Builders of small printers, measuring stages and laboratory robots need a miniature linear guide: one rail with two blocks that share a table. A belt or screw in their machine drives the table. Forces come from every side, and the table must neither rattle nor drag. The machines stand in damp, dusty rooms at -10 to +60 °C. The host machine supplies the end stops.

The guide must replace others of its size without changes to bed or table. The bed has a 260 mm seat with thirteen M3 holes at 20 mm pitch, the first 10 mm from the end, and a 1.7 mm high shoulder beside the rail.

The maker is a linear-bearing works that will build 50,000 sets a year. Its moulds open in one direction only, without side slides, and assembly is by hand.

| Need | Target or limit |
|---|---|
| Standard fit, ISO 12090-2, size 9, long block | rail 9 x 6.5 mm; block 20 mm wide, top 10 mm above bed, side 5.5 mm outside rail; four M3 on 15 x 16 mm, screws entering up to 3 mm |
| Travel with the blocks touching | at least 160 mm |
| Load on each block at rest | 3,500 N down; 1,000 N up or sideways |
| Life at 350 N a block | at least 10,000 km |
| Push at 350 N a block | at most 5 N |
| Speed | 2 m/s |
| Play | at most 0.02 mm |
| Mass of each block | at most 30 g |
| Handling | a block slid off by hand stays complete and ready to refit |
| Lubrication | with the table in place |
| Damp and dust | no rust or jamming in normal service |
| Factory cost | at most 25 euros a set |

# The design

**What the brief asks of the contacts**

The worst case is 3,500 N down on one block. Lifting and side loads are smaller, but they rule out a block that merely rests on its rail. Travel allows each block up to (260 - 160) / 2 = 50 mm of length. The 30 g limit will prove tighter.

**Decisions**

1. **Rolling, with recirculation.** A plain polymer slide with friction 0.15 would need 0.15 x 350 = 53 N of push, against 5 N allowed. Balls in a cage roll easily, but the cage shifts by half the travel. To keep 25 mm of balls loaded over 160 mm, a block would be 25 + 80 = 105 mm long, and two would leave only 50 mm of travel. So the balls return inside each block.

2. **Two rows with four-point grooves.** Four rows would also carry load from every side, but they double the return bores and turns, which works against the cost aim. Instead, each groove is a Gothic arch of two 0.85 mm arcs, 53% of the ball's diameter. The balls can bear 45 degrees above and below centre, so two rows take down, up and side loads.

3. **1.6 mm balls.** I estimate a static limit of about 190 N a ball, still to be tested. The body is 29.9 mm long, and its raceways ease away by 0.02 mm over 2.4 mm at each end, so that balls take load gradually. That leaves 25.1 mm, or 15 fully loaded balls a row. Each carries 3,500 / (2 x 15 x cos 45°) = 165 N. With 1.2 mm balls the block would hold only about 3,000 N. With 2 mm balls and a turn in proportion, the return bore would break through the block's side.

4. **Length set between load and mass.** A 20 mm body would fully load nine balls a row and hold about 2,400 N. A 50 mm block would weigh about 35 g. With 5 mm of cap and seal at each end, the chosen block is 39.9 mm long and about 27 g.

5. **Hardened stainless for rail, bodies and balls.** Rail and bodies are 440C, hardened to about 58 HRC for the ball contacts and the damp. The balls are hardened 440C too: chrome steel costs less, but relies on oil, which won't protect it for long in a damp room. At 3,500 N each row pushes its leg outward with 1,750 N, 4 mm below the middle of the 3 mm web. Bending gives 1,750 x 4 / (29.9 x 3² / 6) = 156 MPa and tension adds 20 MPa. Even tripled by the notch at the channel's 0.5 mm corners, that makes 528 MPa, against a yield strength of about 1,900 MPa for this steel at 58 HRC.

6. **Return bores in the legs.** The loaded row lies 4.8 mm from the centreline and the return row 8.2 mm. The 1.8 mm bore leaves 0.9 mm of wall outside. The table's M3 holes have flat floors that stop 0.4 mm above it. Each circuit holds 43 balls, with less than one ball's room free.

7. **Turns in moulded acetal.** At 2 m/s a ball moves through the block at 1 m/s, and its push on the turn's wall is about 0.0000167 kg x 1² / 0.0017 m = 0.01 N. So small a force doesn't call for metal. A closed half-ring can't leave a mould without slides, so each cap forms the outside of the turn and a pressed-in half spool the inside. Pegs beside the turns line them up with the bores.

8. **A wire to keep the balls in.** Off the rail, the grooves are open. A 0.4 mm spring wire runs along each row, hooked round both caps. The gap from wire to groove lip is √(1.05² + 0.81²) - 0.2 = 1.13 mm, so it must bow 0.47 mm to release a ball. On the rail it lies in a 0.7 mm slot at the groove's bottom, clear by 0.10 mm or more. The price is a wall of only 0.35 mm between slot and counterbore. Its stress under the ball loads has to be worked out before release, and trial rails checked for cracks from hardening.

9. **Dust out, oil in.** A nitrile lip on a stainless plate presses 0.08 mm onto the rail's top, sides and grooves. A plate of phosphated mild steel would be cheaper, but would soon rust in a damp room. The table covers the top, so oil enters through a 1.2 mm hole in the block's end. Grooves in cap and guides lead it to the turns, and the balls carry it on.

10. **Clearance to bed and table.** The body's underside clears the bed's shoulder by 0.3 mm. The caps are 0.2 mm inside the body at each side and 0.3 mm below its top, so plastic never meets the table.

**Making the pieces**

- Rail: drawn profile, sawn, counterbored, drilled, hardened and ground. One section runs all along. Chamfered ends and flared grooves let a block on.
- Bodies: sawn from drawn flat bar, milled, drilled, tapped and reamed, then hardened and ground. A sunk strip leaves two narrow lands to grind on top. A drawn U profile would save milling, and is the first thing to examine if cost runs over.
- Caps and return guides: injection moulded in acetal, with no undercuts along the pull.
- Wires: 301 spring wire, bent in one plane.
- Seal plates: stamped from 0.4 mm strip of 304 stainless, roughened and coated with a bonding agent, so that the rubber bonds.
- Seals: nitrile rubber moulded onto their plates.
- Bought: 172 balls of 440C stainless, eight M1.6 x 5 and eight M1.6 x 7 screws with locking patches.

**Putting balls, caps and rail together**

1. Gauge rail and bodies, and pick the ball size, in steps of a micrometre or two, that sets the play.
2. Lay three balls in each turn and press the guides in over them.
3. Screw one cap to the body, gently, because the heads bear on acetal.
4. Fill bores and raceways with greased balls, then fit the second cap.
5. Spring both wires over the caps.
6. Screw on the seals over a dummy rail, which centres their lips.
7. Line up both blocks and feed the rail through them.
8. Oil the blocks, then check height and running.

**Check against the brief**

| Target | Verdict |
|---|---|
| Standard fit and bed | Met in nominal sizes: 9 x 6.5 mm rail, thirteen holes, block top at 10 mm, width 20 mm, offset 5.5 mm, 15 x 16 mm pattern, 3 mm of full thread |
| Travel 160 mm | Met: 260 - 2 x 39.9 = 180 mm with seals flush with the rail's ends; about 179 mm with the lips kept off the end chamfers and flares |
| 3,500 N down | To be tested; estimated limit 4,020 N |
| 1,000 N up or sideways | To be tested; 1,000 / (2 x 15 x cos 45°) = 47 N at each contact; a side force at the block's top, 5.8 mm above the balls, adds up to 1,000 x 5.8 / 9.6 / (15 x cos 45°) = 57 N through roll |
| Life 10,000 km | To be tested; an estimated rating of 2,550 N for 50 km gives 50 x (2,550 / 350)³ = 19,300 km |
| Push 5 N | To be tested; the seals' share is estimated at 0.24 N a block |
| Speed 2 m/s | To be tested |
| Play 0.02 mm | To be tested at assembly; ball selection aims at 0 to 0.01 mm |
| Block 30 g | Met by calculation: about 27 g |
| Block stays complete off the rail | To be tested; the wire holds the balls in careful handling, but a hard knock can spill them |
| Lubrication under the table | Met with a fine needle: each end face has an oil hole, 1.8 mm below the table; with the blocks touching, the outer ones stay open |
| Damp, dust, -10 to +60 °C | To be tested; all seven kinds of metal piece are stainless and the other three kinds are plastic or rubber, so none relies on oil or phosphate alone against rust. The load limit of the stainless balls and the rubber's bond to the stainless plates have to be tested with it. Jamming and temperature are to be tested; the open counterbores collect dirt, and if it gets past the seals they need plugs, which aren't in the model yet |
| 25 euros | Not costed; pieces, moulds and hand assembly have to be priced for 50,000 sets a year; two rows, moulded caps, stock balls and narrow ground lands serve it; stainless for balls and seal plates adds some cost |

Two limits remain with the user. Without the host's end stops a block runs off the rail, and a block taken off should be kept on a dummy rail. The brief allows for no such rail, so this point stays open: either the wire proves enough without it, or a stiffer one must be drawn.

design.py (build123d, millimetres) builds the pieces and their assembly, and ends with product, the parts list, where each made piece names the folder of its shop programs. Its other words: bodies: what moves as one, the first standing still; joins: how the copies of a body hold; joints: a tree, each at 0 in the pose drawn; after: joints that move first; flexible: thin and springy; stops: copies that meet at the end of a range; order: each copy with the way it comes from, and how far; show: about six seconds of the product at work; stands: false if it is held, hung or bolted down; mounted: what a wall, door or bench holds; comes_out: pulls right out; part_of: the larger machine; carries: the load of its use; yearly: how many are made in a year; spec: the ratings, loads, sizes and flows of such a product.

FILE: design.py
"""Miniature linear guide, size 9: one rail and two long blocks on recirculating balls."""
from math import cos, radians, sin, sqrt, tan

from build123d import *


# Rail: mates as mini rail 9 (ISO 12090-2)
RAIL_L, RAIL_W, RAIL_H, RAIL_EDGE = 260, 9, 6.5, 0.3
HOLES, HOLE_PITCH, CBORE_D, CBORE_EDGE = 13, 20, 6, 0.25
HOLE_D, CBORE_DEPTH = 3.5, 3.5  # for M3 cap screws
SLOT_W, SLOT_FLOOR = 0.7, 3.35  # round-bottomed relief for the retaining wire
LEAD_IN, FLARE_D = 0.4, 3  # chamfered ends and flared grooves let a block on

# Ball circuits
BALL_Z = 4.2
BALL_D, BALL_Y, ARCH_R = 1.6, 4.8, 0.85  # Gothic arches, four contacts at 45 degrees
EASE, EASE_L = 0.02, 2.4  # the body's raceways run out, so that a ball takes its load gradually
TURN_R, TURN_D, PASSAGE_D, MOUTH_D = 1.7, 1.9, 1.8, 2.1  # turns, return bores and their lead-ins
LOADED, RETURNING, BALL_PITCH, TURN_ANGLES = 19, 18, 1.62, (44, 101, 158)  # 43 balls a circuit
ARCH_OFFSET = (ARCH_R - BALL_D / 2) / sqrt(2)
TURN_Y, RETURN_Y = BALL_Y + TURN_R, BALL_Y + 2 * TURN_R

# Block body: its top mates as mini block 9, long (ISO 12090-2)
BLOCKS_X = (-17, 35)
BODY_L, BODY_W, TOP_Z, UNDER_Z, BODY_EDGE = 29.9, 20, 10, 2, 0.2
STRIP_W, STRIP_DEPTH = 9.5, 0.3
MOUNT_D, MOUNT_PITCH, MOUNT_ALONG, MOUNT_ACROSS = 3, 0.5, 16, 15
MOUNT_THREAD, MOUNT_CORE, MOUNT_DRILLED = 3, 2.5, 4.5  # full thread; a flat floor keeps clear of the return bore
RAIL_GAP, CHANNEL_R, DRILL_POINT = 0.2, 0.5, 140  # body and caps clear the rail alike
CHANNEL_W, CHANNEL_Z = RAIL_W + 2 * RAIL_GAP, RAIL_H + RAIL_GAP

# M1.6 pan head precision screws (JCIS 10-70)
CAP_SCREW_AT, SEAL_SCREW_AT = (5.2, 8.4), (7.8, 7.6)
SCREW_D, SCREW_PITCH, HEAD_D, HEAD_H, SEAT_D = 1.6, 0.35, 2.4, 0.5, 2.6
CAP_SCREW_L, SEAL_SCREW_L = 5, 7
CLEAR_D, CLOSE_D = 1.8, 1.7  # medium and close clearance holes
CROSS_L, CROSS_W, CROSS_DEPTH = 1.5, 0.35, 0.4
END_THREAD, END_CORE, END_DRILLED = 3.5, 1.25, 4.6  # tapped holes in the body's ends
TAP_LEAD = 1.5  # pitches that a bottoming tap goes past the full thread
MOUNT_TAPPED, END_TAPPED = MOUNT_THREAD + TAP_LEAD * MOUNT_PITCH, END_THREAD + TAP_LEAD * SCREW_PITCH

# End cap and return guide
CAP_T, CAP_W, CAP_TOP, CAP_UNDER, CAP_CORNER, CAP_SEAT = 3.8, 19.6, 9.7, 2.2, 0.8, 2
DRAFT, TONGUE_GAP, TONGUE_TIP, TONGUE_TAPER = 0.5, 0.15, 0.9, 0.3
PEG_AT, PEG_D, PEG_L, PEG_LEAD, PEG_DRILLED = (9, 6), 1, 1, 0.15, 1.3  # a peg sets each turn to its bore
GUIDE_R, GUIDE_H, GUIDE_GRIP = 1.1, 2.6, 0.04  # pressed into its pocket, tightest between its ends
WELL_W, WELL_DEPTH, WELL_H = 1.1, 0.7, 0.15  # room for the guide's gate scar at either end of the pocket
OIL_D, OIL_Z, FEED_W, FEED_DEPTH, GUIDE_FEED_DEPTH = 1.2, 8.2, 0.4, 0.5, 0.25  # oil hole and feed grooves
FEED_KNEE, FEED_DROP = (2.6, OIL_Z), (TURN_Y, 6.15)  # midway between cap screw and rail opening

# Retaining wire
WIRE_D, WIRE_Y, HOOK_X, HOOK_ANGLE = 0.4, 3.65, 0.7, 130
HOOK_SLOT_END = 8.6  # its grooves in the cap
HOOK_R = TURN_Y - WIRE_Y

# End seal
SEAL_T, SEAL_INSET = 1.2, 0.2
PLATE_T, PLATE_GAP = 0.4, 0.6  # steel core
LIP_ROOT, LIP_FLAT, LIP_SQUEEZE, TAB_GAP = 0.4, 0.25, 0.08, 0.05
RELIEF_GAP, RELIEF_DEPTH = 0.6, 0.4  # the groove that lets the lip bend

# Travel: a block's seal comes flush with the rail's end, or meets the other block
BLOCK_L = BODY_L + 2 * (CAP_T + SEAL_T)
REACH = (RAIL_L - BLOCK_L) / 2
LEFT_END, RIGHT_END = -REACH - BLOCKS_X[0], REACH - BLOCKS_X[1]
APART = BLOCKS_X[1] - BLOCKS_X[0] - BLOCK_L
DYNAMIC_N, STATIC_N = 2550, 4020

ON_FLOOR = (Align.CENTER, Align.MIN)
FROM_BASE = (Align.CENTER, Align.CENTER, Align.MIN)


def pair(y, z):
    return [(y, z), (-y, z)]


def arches(side, stock=0):
    """Two Gothic-arch grooves: side 1 is the rail's pair, -1 the body's."""
    with BuildSketch() as grooves:
        with Locations((BALL_Y + side * ARCH_OFFSET, BALL_Z + ARCH_OFFSET)):
            Circle(ARCH_R - stock)
        with Locations((BALL_Y + side * ARCH_OFFSET, BALL_Z - ARCH_OFFSET)):
            Circle(ARCH_R - stock, mode=Mode.INTERSECT)
        mirror(about=Plane.YZ)
    return grooves.sketch


def lead_in(d):
    """A 90 degree countersink, down from z = 0."""
    return Cone(d / 2, 0, d / 2, rotation=(180, 0, 0), align=FROM_BASE, mode=Mode.PRIVATE)


def wire_slots(gap):
    """The slots at the bottom of both rail grooves, less a gap all round."""
    with BuildSketch() as slots:
        with Locations(*pair(BALL_Y, BALL_Z)):
            SlotOverall(2 * (BALL_Y - SLOT_FLOOR - gap), SLOT_W - 2 * gap)
    return slots.sketch


def rail_section(stock=0):
    """The rail's profile, with stock on the faces that are ground."""
    with BuildSketch() as profile:
        with Locations((0, RAIL_H / 2)):
            Rectangle(RAIL_W + 2 * stock, RAIL_H + 2 * stock)
        chamfer(profile.vertices(), RAIL_EDGE + 2 * stock)
        add(arches(1, stock), mode=Mode.SUBTRACT)
        add(wire_slots(stock / 2), mode=Mode.SUBTRACT)
    return profile.sketch


def make_rail():
    flare = lead_in(FLARE_D)
    with BuildPart() as rail:
        Box(RAIL_L, RAIL_W, RAIL_H, align=FROM_BASE)
        chamfer(rail.edges().filter_by(Axis.X, reverse=True), LEAD_IN)
        with BuildSketch(Plane.YZ):
            add(rail_section())
        extrude(amount=RAIL_L, both=True, mode=Mode.INTERSECT)
        with Locations((0, 0, RAIL_H)), GridLocations(HOLE_PITCH, 0, HOLES, 1):
            CounterBoreHole(HOLE_D / 2, CBORE_D / 2, CBORE_DEPTH)
            CounterSinkHole(HOLE_D / 2, CBORE_D / 2 + CBORE_EDGE, counter_sink_angle=90)
        with Locations(Rot(0, 0, 0), Rot(0, 0, 180)), Locations(Plane.YZ.offset(RAIL_L / 2)), Locations(*pair(BALL_Y, BALL_Z)):
            add(flare, mode=Mode.SUBTRACT)
    return rail.part


def blind_hole(core, drilled, point=DRILL_POINT, d=None, tapped=None):
    """A drilled hole, down from z = 0, plain or tapped."""
    tip = drilled + core / 2 * tan(radians(90 - point / 2))
    with BuildPart() as hole:
        with BuildSketch(Plane.XZ):
            Polygon((0, 0), (0, -tip), (core / 2, -drilled), (core / 2, 0), align=None)
            if tapped:
                Rectangle(d / 2, tapped, align=(Align.MIN, Align.MAX))
        revolve(axis=Axis.Z)
    return hole.part


def make_body():
    mount_hole = blind_hole(MOUNT_CORE, MOUNT_DRILLED, 180, MOUNT_D, MOUNT_TAPPED)
    end_hole = blind_hole(END_CORE, END_DRILLED, DRILL_POINT, SCREW_D, END_TAPPED)
    peg_hole, mouth = blind_hole(PEG_D, PEG_DRILLED), lead_in(MOUTH_D)
    eases = zip(arches(-1).faces().sort_by(Axis.X), arches(-1, -EASE).faces().sort_by(Axis.X))
    with BuildSketch() as channel:
        Rectangle(CHANNEL_W, CHANNEL_Z, align=ON_FLOOR)
        fillet(channel.vertices().group_by(Axis.Y)[-1], CHANNEL_R)
    with BuildPart() as body:
        with BuildSketch(Plane.YZ) as profile:
            with Locations((0, UNDER_Z)):
                Rectangle(BODY_W, TOP_Z - UNDER_Z, align=ON_FLOOR)
            chamfer(profile.vertices(), BODY_EDGE)
            with Locations((0, TOP_Z)):
                Rectangle(STRIP_W, 2 * STRIP_DEPTH, mode=Mode.SUBTRACT)
            add(channel.sketch, mode=Mode.SUBTRACT)
            add(arches(-1), mode=Mode.SUBTRACT)
        extrude(amount=BODY_L / 2)
        # Eased ends of the raceways
        for full, eased in eases:
            loft([Plane.YZ.offset(BODY_L / 2 - EASE_L) * full, Plane.YZ.offset(BODY_L / 2) * eased], ruled=True, mode=Mode.SUBTRACT)
        # Lead-ins of the raceways, return bores, and the holes for screws and pegs
        with Locations(Plane.YZ.offset(BODY_L / 2)):
            with Locations(*pair(BALL_Y, BALL_Z)):
                add(mouth, mode=Mode.SUBTRACT)
            with Locations(*pair(RETURN_Y, BALL_Z)):
                CounterSinkHole(PASSAGE_D / 2, MOUTH_D / 2, BODY_L, 90)
            with Locations(*pair(*CAP_SCREW_AT), *pair(*SEAL_SCREW_AT)):
                add(end_hole, mode=Mode.SUBTRACT)
            with Locations(*pair(*PEG_AT)):
                add(peg_hole, mode=Mode.SUBTRACT)
        mirror(about=Plane.YZ)
        with Locations((0, 0, TOP_Z)), GridLocations(MOUNT_ALONG, MOUNT_ACROSS, 2, 2):
            add(mount_hole, mode=Mode.SUBTRACT)
    return body.part


def end_outline(inset=0):
    """The outside of cap and seal."""
    with BuildSketch() as outline:
        with Locations((0, CAP_UNDER + inset)):
            Rectangle(CAP_W - 2 * inset, CAP_TOP - CAP_UNDER - 2 * inset, align=ON_FLOOR)
        chamfer(outline.vertices(), CAP_CORNER)
    return outline.sketch


def rail_opening(gap, tongues=False):
    """The room round the rail, with or without a tongue in each groove."""
    with BuildSketch() as opening:
        Rectangle(RAIL_W + 2 * gap, RAIL_H + gap, align=ON_FLOOR)
        chamfer(opening.vertices().group_by(Axis.Y)[-1], RAIL_EDGE + gap / 2)
        if tongues:
            with Locations(*pair(BALL_Y, BALL_Z)):
                Circle(BALL_D / 2 - gap, mode=Mode.SUBTRACT)
    return opening.sketch


def cap_passages():
    """What is sunk into the cap's inner face: both turns with guide pockets and lead-ins, the oil groove and the cap screws' holes."""
    feed, mouth = ((0, OIL_Z), FEED_KNEE, FEED_DROP, (TURN_Y, BALL_Z)), lead_in(MOUTH_D)
    with BuildPart() as turn:
        with BuildSketch(Plane.XZ):
            SlotCenterToCenter(2 * TURN_R, TURN_D)
            Rectangle(2 * GUIDE_R - GUIDE_GRIP / 2, GUIDE_H - GUIDE_GRIP)
            split(bisect_by=Plane.YZ)
        revolve(axis=Axis.Z)
        Box(2 * WELL_DEPTH, WELL_W, GUIDE_H + 2 * WELL_H)
        split(bisect_by=Plane.YZ)
    with BuildPart() as passages:
        with BuildSketch(Plane.YZ):
            for start, end in zip(feed, feed[1:]):
                SlotCenterPoint((Vector(start) + Vector(end)) / 2, end, FEED_W)
            mirror(about=Plane.YZ)
        extrude(amount=FEED_DEPTH)
        with Locations((0, TURN_Y, BALL_Z), (0, -TURN_Y, BALL_Z)):
            add(turn.part)
        with Locations(Plane.YZ), Locations(*pair(RETURN_Y, BALL_Z)):
            add(mouth, rotation=(180, 0, 0))
        with Locations(Plane.YZ), Locations(*pair(*CAP_SCREW_AT)):
            Cylinder(CLOSE_D / 2, CAP_SEAT, align=FROM_BASE)
    return passages.part


def keel_section():
    """The middle of each tongue reaches into the rail's slot and lies on the wire."""
    with BuildSketch() as keels:
        with Locations(*pair(BALL_Y, BALL_Z)):
            Rectangle(2 * (BALL_Y - WIRE_Y), WIRE_D)
    return keels.sketch


def make_cap():
    """Its inner face lies on x = 0."""
    passages = cap_passages()
    with BuildPart() as tongue:
        Cylinder(BALL_D / 2 - TONGUE_GAP, CAP_T, align=FROM_BASE)
        chamfer(tongue.edges().sort_by(Axis.Z)[-1], TONGUE_TAPER)
    with BuildPart() as peg:
        Cylinder(PEG_D / 2, PEG_L, rotation=(180, 0, 0), align=FROM_BASE)
        chamfer(peg.edges().sort_by(Axis.Z)[0], PEG_LEAD)
    with BuildPart() as cap:
        with BuildSketch(Plane.YZ):
            add(end_outline())
            add(rail_opening(RAIL_GAP), mode=Mode.SUBTRACT)
        extrude(amount=CAP_T, taper=DRAFT)
        with Locations(Plane.YZ), Locations(*pair(*PEG_AT)):
            add(peg.part)
        # Tongues scoop the balls out of the rail's grooves: a keel's tip lies under the balls, which land on the turn's wall behind it
        with Locations(Plane.YZ), Locations(*pair(BALL_Y, BALL_Z)):
            add(tongue.part)
        with BuildSketch(Plane.YZ.offset(TONGUE_TIP)):
            add(keel_section())
        extrude(amount=CAP_T - TONGUE_TIP)
        # Pockets for the screw heads, open to the top
        with BuildSketch(Plane.YZ.offset(CAP_SEAT)):
            with Locations(*pair(CAP_SCREW_AT[0], CAP_SCREW_AT[1] + SEAT_D / 2)):
                SlotCenterToCenter(SEAT_D, SEAT_D, rotation=90)
        extrude(amount=CAP_T, mode=Mode.SUBTRACT)
        add(passages, mode=Mode.SUBTRACT)
        # Holes for the seal screws and the oil
        with BuildSketch(Plane.YZ):
            with Locations(*pair(*SEAL_SCREW_AT)):
                Circle(CLEAR_D / 2)
            with Locations((0, OIL_Z)):
                Circle(OIL_D / 2)
        extrude(amount=CAP_T, mode=Mode.SUBTRACT)
        # Curved grooves hold the hooks of the wires without play
        with BuildSketch(Plane.XY.offset(BALL_Z)):
            with Locations((HOOK_X, 0)):
                Rectangle(CAP_T, 2 * HOOK_SLOT_END, align=(Align.MIN, Align.CENTER))
            with Locations((HOOK_X, TURN_Y), (HOOK_X, -TURN_Y)):
                Circle(HOOK_R - WIRE_D / 2, mode=Mode.SUBTRACT)
        extrude(amount=WIRE_D / 2, both=True, mode=Mode.SUBTRACT)
    return cap.part


def guide_passages():
    """What is sunk into the guide's back: crossed grooves that lead the oil to both ends of the turn, and a lead-in at each."""
    mouth = lead_in(MOUTH_D)
    with BuildPart() as passages:
        with BuildSketch(Plane.YZ):
            Rectangle(FEED_W, GUIDE_H)
            Rectangle(2 * GUIDE_R, FEED_W)
        extrude(amount=GUIDE_FEED_DEPTH)
        with Locations(Plane.YZ), Locations(*pair(TURN_R, 0)):
            add(mouth, rotation=(180, 0, 0))
    return passages.part


def make_guide():
    """The inside of a turn: half a spool, its flat back on x = 0."""
    passages = guide_passages()
    with BuildPart() as guide:
        Cylinder(GUIDE_R, GUIDE_H)
        Torus(TURN_R, TURN_D / 2, mode=Mode.SUBTRACT)
        split(bisect_by=Plane.YZ)
        add(passages, mode=Mode.SUBTRACT)
    return guide.part


def wire_path():
    """Straight along x, both hooks toward +y."""
    half = BODY_L / 2 + HOOK_X
    with BuildLine() as path:
        CenterArc((-half, HOOK_R), HOOK_R, 270 - HOOK_ANGLE, HOOK_ANGLE)
        Line((-half, 0), (half, 0))
        CenterArc((half, HOOK_R), HOOK_R, 270, HOOK_ANGLE)
    return path.wire()


def make_wire():
    path = wire_path()
    with BuildPart() as wire:
        with BuildSketch(Plane(path @ 0, z_dir=path % 0)):
            Circle(WIRE_D / 2)
        sweep(path=path)
    return wire.part


def plate_section():
    with BuildSketch() as profile:
        add(end_outline(SEAL_INSET))
        add(rail_opening(PLATE_GAP), mode=Mode.SUBTRACT)
        with Locations(*pair(*SEAL_SCREW_AT)):
            Circle(CLOSE_D / 2, mode=Mode.SUBTRACT)
        with Locations((0, OIL_Z)):
            Circle(OIL_D / 2, mode=Mode.SUBTRACT)
    return profile.sketch


def make_plate():
    """The seal's steel core; it lies against the cap on x = 0."""
    with BuildPart() as plate:
        with BuildSketch(Plane.YZ):
            add(plate_section())
        extrude(amount=PLATE_T)
    return plate.part


def lip_relief():
    """The groove in the seal's outer face that leaves a thin, slanted lip."""
    with BuildPart() as relief:
        with BuildSketch(Plane.YZ.offset(SEAL_T)):
            add(rail_opening(RELIEF_GAP))
        extrude(amount=-RELIEF_DEPTH)
        for x, gap in ((SEAL_T - RELIEF_DEPTH, LIP_ROOT), (SEAL_T, LIP_FLAT - LIP_SQUEEZE)):
            with BuildSketch(Plane.YZ.offset(x)):
                add(rail_opening(gap, tongues=True))
        loft(ruled=True, mode=Mode.SUBTRACT)
    return relief.part


def make_seal():
    """Rubber on the plate's outer face; the screw heads bear on the steel."""
    relief = lip_relief()
    with BuildPart() as seal:
        with BuildSketch(Plane.YZ.offset(PLATE_T)):
            add(end_outline(SEAL_INSET))
            with Locations(*pair(*SEAL_SCREW_AT)):
                Circle(SEAT_D / 2, mode=Mode.SUBTRACT)
            with Locations((0, OIL_Z)):
                Circle(OIL_D / 2, mode=Mode.SUBTRACT)
        extrude(amount=SEAL_T - PLATE_T)
        # The lip tapers to a flat that wipes the rail's top, sides and grooves
        for x, gap in ((PLATE_T, LIP_ROOT), (SEAL_T - LIP_FLAT, -LIP_SQUEEZE), (SEAL_T, -LIP_SQUEEZE)):
            with BuildSketch(Plane.YZ.offset(x)):
                add(rail_opening(gap, tongues=True))
        loft(ruled=True, mode=Mode.SUBTRACT)
        # Tabs screen the wire slots without touching them
        with BuildSketch(Plane.YZ.offset(SEAL_T)):
            add(wire_slots(TAB_GAP))
            add(rail_opening(0, tongues=True), mode=Mode.INTERSECT)
        extrude(amount=-LIP_FLAT)
        add(relief, mode=Mode.SUBTRACT)
    return seal.part


def make_screw(length):
    with BuildPart() as screw:
        Cylinder(HEAD_D / 2, HEAD_H, align=FROM_BASE)
        fillet(screw.edges().sort_by(Axis.Z)[-1], HEAD_H / 2)
        Cylinder(SCREW_D / 2, length, rotation=(180, 0, 0), align=FROM_BASE)
        chamfer(screw.edges().sort_by(Axis.Z)[0], SCREW_PITCH / 2)
        with BuildSketch(Plane.XY.offset(HEAD_H)):
            Rectangle(CROSS_L, CROSS_W)
            Rectangle(CROSS_W, CROSS_L)
        extrude(amount=-CROSS_DEPTH, mode=Mode.SUBTRACT)
    return screw.part


def make_ball():
    with BuildPart() as ball:
        Sphere(BALL_D / 2)
    return ball.part


def in_row(count, y):
    return [Pos((i - (count - 1) / 2) * BALL_PITCH, y, BALL_Z) for i in range(count)]


def in_turn(hand):
    return [Pos(TURN_R * sin(radians(a)), hand * (TURN_Y - TURN_R * cos(radians(a))), BALL_Z) for a in TURN_ANGLES]


if __name__ == "__main__":
    rail, body, cap, guide, wire = make_rail(), make_body(), make_cap(), make_guide(), make_wire()
    plate, seal, ball = make_plate(), make_seal(), make_ball()
    cap_screw, seal_screw = make_screw(CAP_SCREW_L), make_screw(SEAL_SCREW_L)
    blocks = [Pos(x, 0, 0) for x in BLOCKS_X]
    sides = [block * Rot(0, 0, a) for block in blocks for a in (0, 180)]
    ends = [side * Pos(BODY_L / 2, 0, 0) for side in sides]
    along_x = Rot(0, 90, 0)
    assembly = Compound(children=[
        Pos(0, 0, 0) * rail,  # Rail-1
        *[block * body for block in blocks],  # Block body
        *[end * cap for end in ends],  # End cap
        *[end * Pos(0, y, z) * guide for end in ends for y, z in pair(TURN_Y, BALL_Z)],  # Return guide
        *[side * Pos(0, WIRE_Y, BALL_Z) * wire for side in sides],  # Retaining wire
        *[end * Pos(CAP_T, 0, 0) * plate for end in ends],  # Seal plate
        *[end * Pos(CAP_T, 0, 0) * seal for end in ends],  # End seal
        *[end * Pos(CAP_SEAT, y, z) * along_x * cap_screw for end in ends for y, z in pair(*CAP_SCREW_AT)],  # Cap screw
        *[end * Pos(CAP_T + PLATE_T, y, z) * along_x * seal_screw for end in ends for y, z in pair(*SEAL_SCREW_AT)],  # Seal screw
        *[end * at * ball for end in ends for at in in_turn(1) + in_turn(-1)],  # Ball
        *[side * at * ball for side in sides for at in in_row(RETURNING, RETURN_Y) + in_row(LOADED, BALL_Y)],  # Ball
    ])

CAP_BALLS, SIDE_BALLS = 2 * len(TURN_ANGLES), RETURNING + LOADED


def copies(piece, each, n, after=0):
    """The names of a piece's copies in block, end or side n, counted from 0."""
    return [f"{piece}-{after + n * each + i + 1}" for i in range(each)]


def side_balls(n):
    return copies("Ball", SIDE_BALLS, n, after=4 * CAP_BALLS)


def block_copies(b):
    kinds = {"Block body": 1, "End cap": 2, "Return guide": 4, "Retaining wire": 2, "Seal plate": 2, "End seal": 2,
             "Cap screw": 4, "Seal screw": 4, "Ball": 2 * CAP_BALLS}
    return [name for piece, each in kinds.items() for name in copies(piece, each, b)] + side_balls(2 * b) + side_balls(2 * b + 1)


def put(names, way, travel=10):
    return {"put": names, "from": [way, 0, 0], "travel": travel}


def cap_steps(e, out):
    filled = [{"put": copies("End cap", 1, e)}, *[put([name], -out) for name in copies("Ball", CAP_BALLS, e)], put(copies("Return guide", 2, e), -out)]
    return [{"group": f"cap {e + 1}", "steps": filled}, put([f"@cap {e + 1}"], out), put(copies("Cap screw", 2, e), out)]


def seal_steps(e, out):
    # The rubber is cured onto its plate in the mould, not put on
    bonded = [{"put": copies("Seal plate", 1, e)}, put(copies("End seal", 1, e), out)]
    return [{"group": f"seal {e + 1}", "steps": bonded}, put([f"@seal {e + 1}"], out), put(copies("Seal screw", 2, e), out)]


def block_group(b):
    first, second = 2 * b, 2 * b + 1
    balls = [put([name], -1, BLOCK_L) for name in side_balls(first)[::-1] + side_balls(second)]
    wires = [{"put": copies("Retaining wire", 1, n), "path": [[0, way * TURN_Y, 0], [0, 0, -TOP_Z]]} for n, way in ((first, -1), (second, 1))]
    return {"group": f"block {b + 1}", "steps": [{"put": copies("Block body", 1, b)}, *cap_steps(first, 1), *balls, *cap_steps(second, -1),
                                                 *wires, *seal_steps(first, 1), *seal_steps(second, -1)]}


def bought_screw(length):
    return {"bought": f"pan head precision screw JCIS 10-70 M{SCREW_D}x{length} with locking patch",
            "material": "stainless steel 304", "finish": "stainless steel",
            "threads": [{"male": True, "d": SCREW_D, "pitch": SCREW_PITCH, "from": [0, 0, 0], "to": [0, 0, -length]}]}


product = {
    "name": "Miniature linear guide, size 9, with two long blocks",
    "yearly": 50000,
    "part_of": "linear axis of a machine",
    "pieces": {
        "Rail": {"folder": "rail", "material": "stainless steel 440C", "finish": "stainless steel"},
        "Block body": {"folder": "block_body", "material": "stainless steel 440C", "finish": "stainless steel"},
        "End cap": {"folder": "end_cap", "material": "acetal (POM)", "finish": "black plastic"},
        "Return guide": {"folder": "return_guide", "material": "acetal (POM)", "finish": "black plastic"},
        "Retaining wire": {"folder": "retaining_wire", "material": "stainless spring steel 301", "finish": "stainless steel", "flexible": True},
        "Seal plate": {"folder": "seal_plate", "material": "stainless steel 304", "finish": "stainless steel"},
        "End seal": {"folder": "end_seal", "material": "rubber NBR", "finish": "black rubber"},
        "Cap screw": bought_screw(CAP_SCREW_L),
        "Seal screw": bought_screw(SEAL_SCREW_L),
        "Ball": {"bought": f"BALL {BALL_D}", "material": "stainless steel 440C", "finish": "stainless steel"},  # picked in steps of a micrometre or two to set the play
    },
    "bodies": {"rail": ["Rail-1"], "left block": block_copies(0), "right block": block_copies(1)},
    # A wire's hooks sit in their grooves without play or pull; the seal plates then trap them
    "joins": [*[[f"End seal-{e}", f"Seal plate-{e}", "overmould"] for e in (1, 2, 3, 4)],
              *[[g, f"End cap-{e + 1}", "press"] for e in range(4) for g in copies("Return guide", 2, e)],
              *[[w, c, "snap"] for b in (0, 1) for w in copies("Retaining wire", 2, b) for c in copies("End cap", 2, b)]],
    # The rail has no end stops: past its outer limit a block runs off, unless the host machine stops it
    "joints": [
        {"name": "left", "type": "slide", "on": "rail", "moves": "left block", "at": [BLOCKS_X[0], 0, BALL_Z], "axis": [1, 0, 0],
         "range": [LEFT_END, RIGHT_END + APART], "after": {"right": RIGHT_END}, "comes_out": True},
        {"name": "right", "type": "slide", "on": "rail", "moves": "right block", "at": [BLOCKS_X[1], 0, BALL_Z], "axis": [1, 0, 0],
         "range": [LEFT_END - APART, RIGHT_END], "after": {"left": LEFT_END}, "comes_out": True},
    ],
    "stops": [{"joint": "left", "at": RIGHT_END + APART, "between": ["End seal-1", "End seal-4"]},
              {"joint": "right", "at": LEFT_END - APART, "between": ["End seal-4", "End seal-1"]}],
    "order": [block_group(0), block_group(1), {"put": ["@block 1", "@block 2"]}, put(["Rail-1"], 1, RAIL_L)],
    "show": [{"move": {"left": RIGHT_END, "right": RIGHT_END}, "seconds": 1.3},
             {"move": {"left": LEFT_END}, "seconds": 1.7},
             {"move": {"right": LEFT_END}, "seconds": 1.7},
             {"move": {"left": 0, "right": 0}, "seconds": 1.3}],
    "stands": False,
    "mounted": ["Rail-1"],
    "carries": [{"on": [f"Block body-{b}"], "newtons": DYNAMIC_N} for b in (1, 2)],
    "spec": {"size": [RAIL_L, BODY_W, TOP_Z], "grams": 150,
             "loads": [{"on": "Block body-1", "newtons": STATIC_N, "way": [0, 0, -1], "at": [BLOCKS_X[0], 0, TOP_Z]}],
             "mates": [["Rail-1", "mini rail 9"], ["Block body-1", "mini block 9"], ["Block body-2", "mini block 9"]]},
}
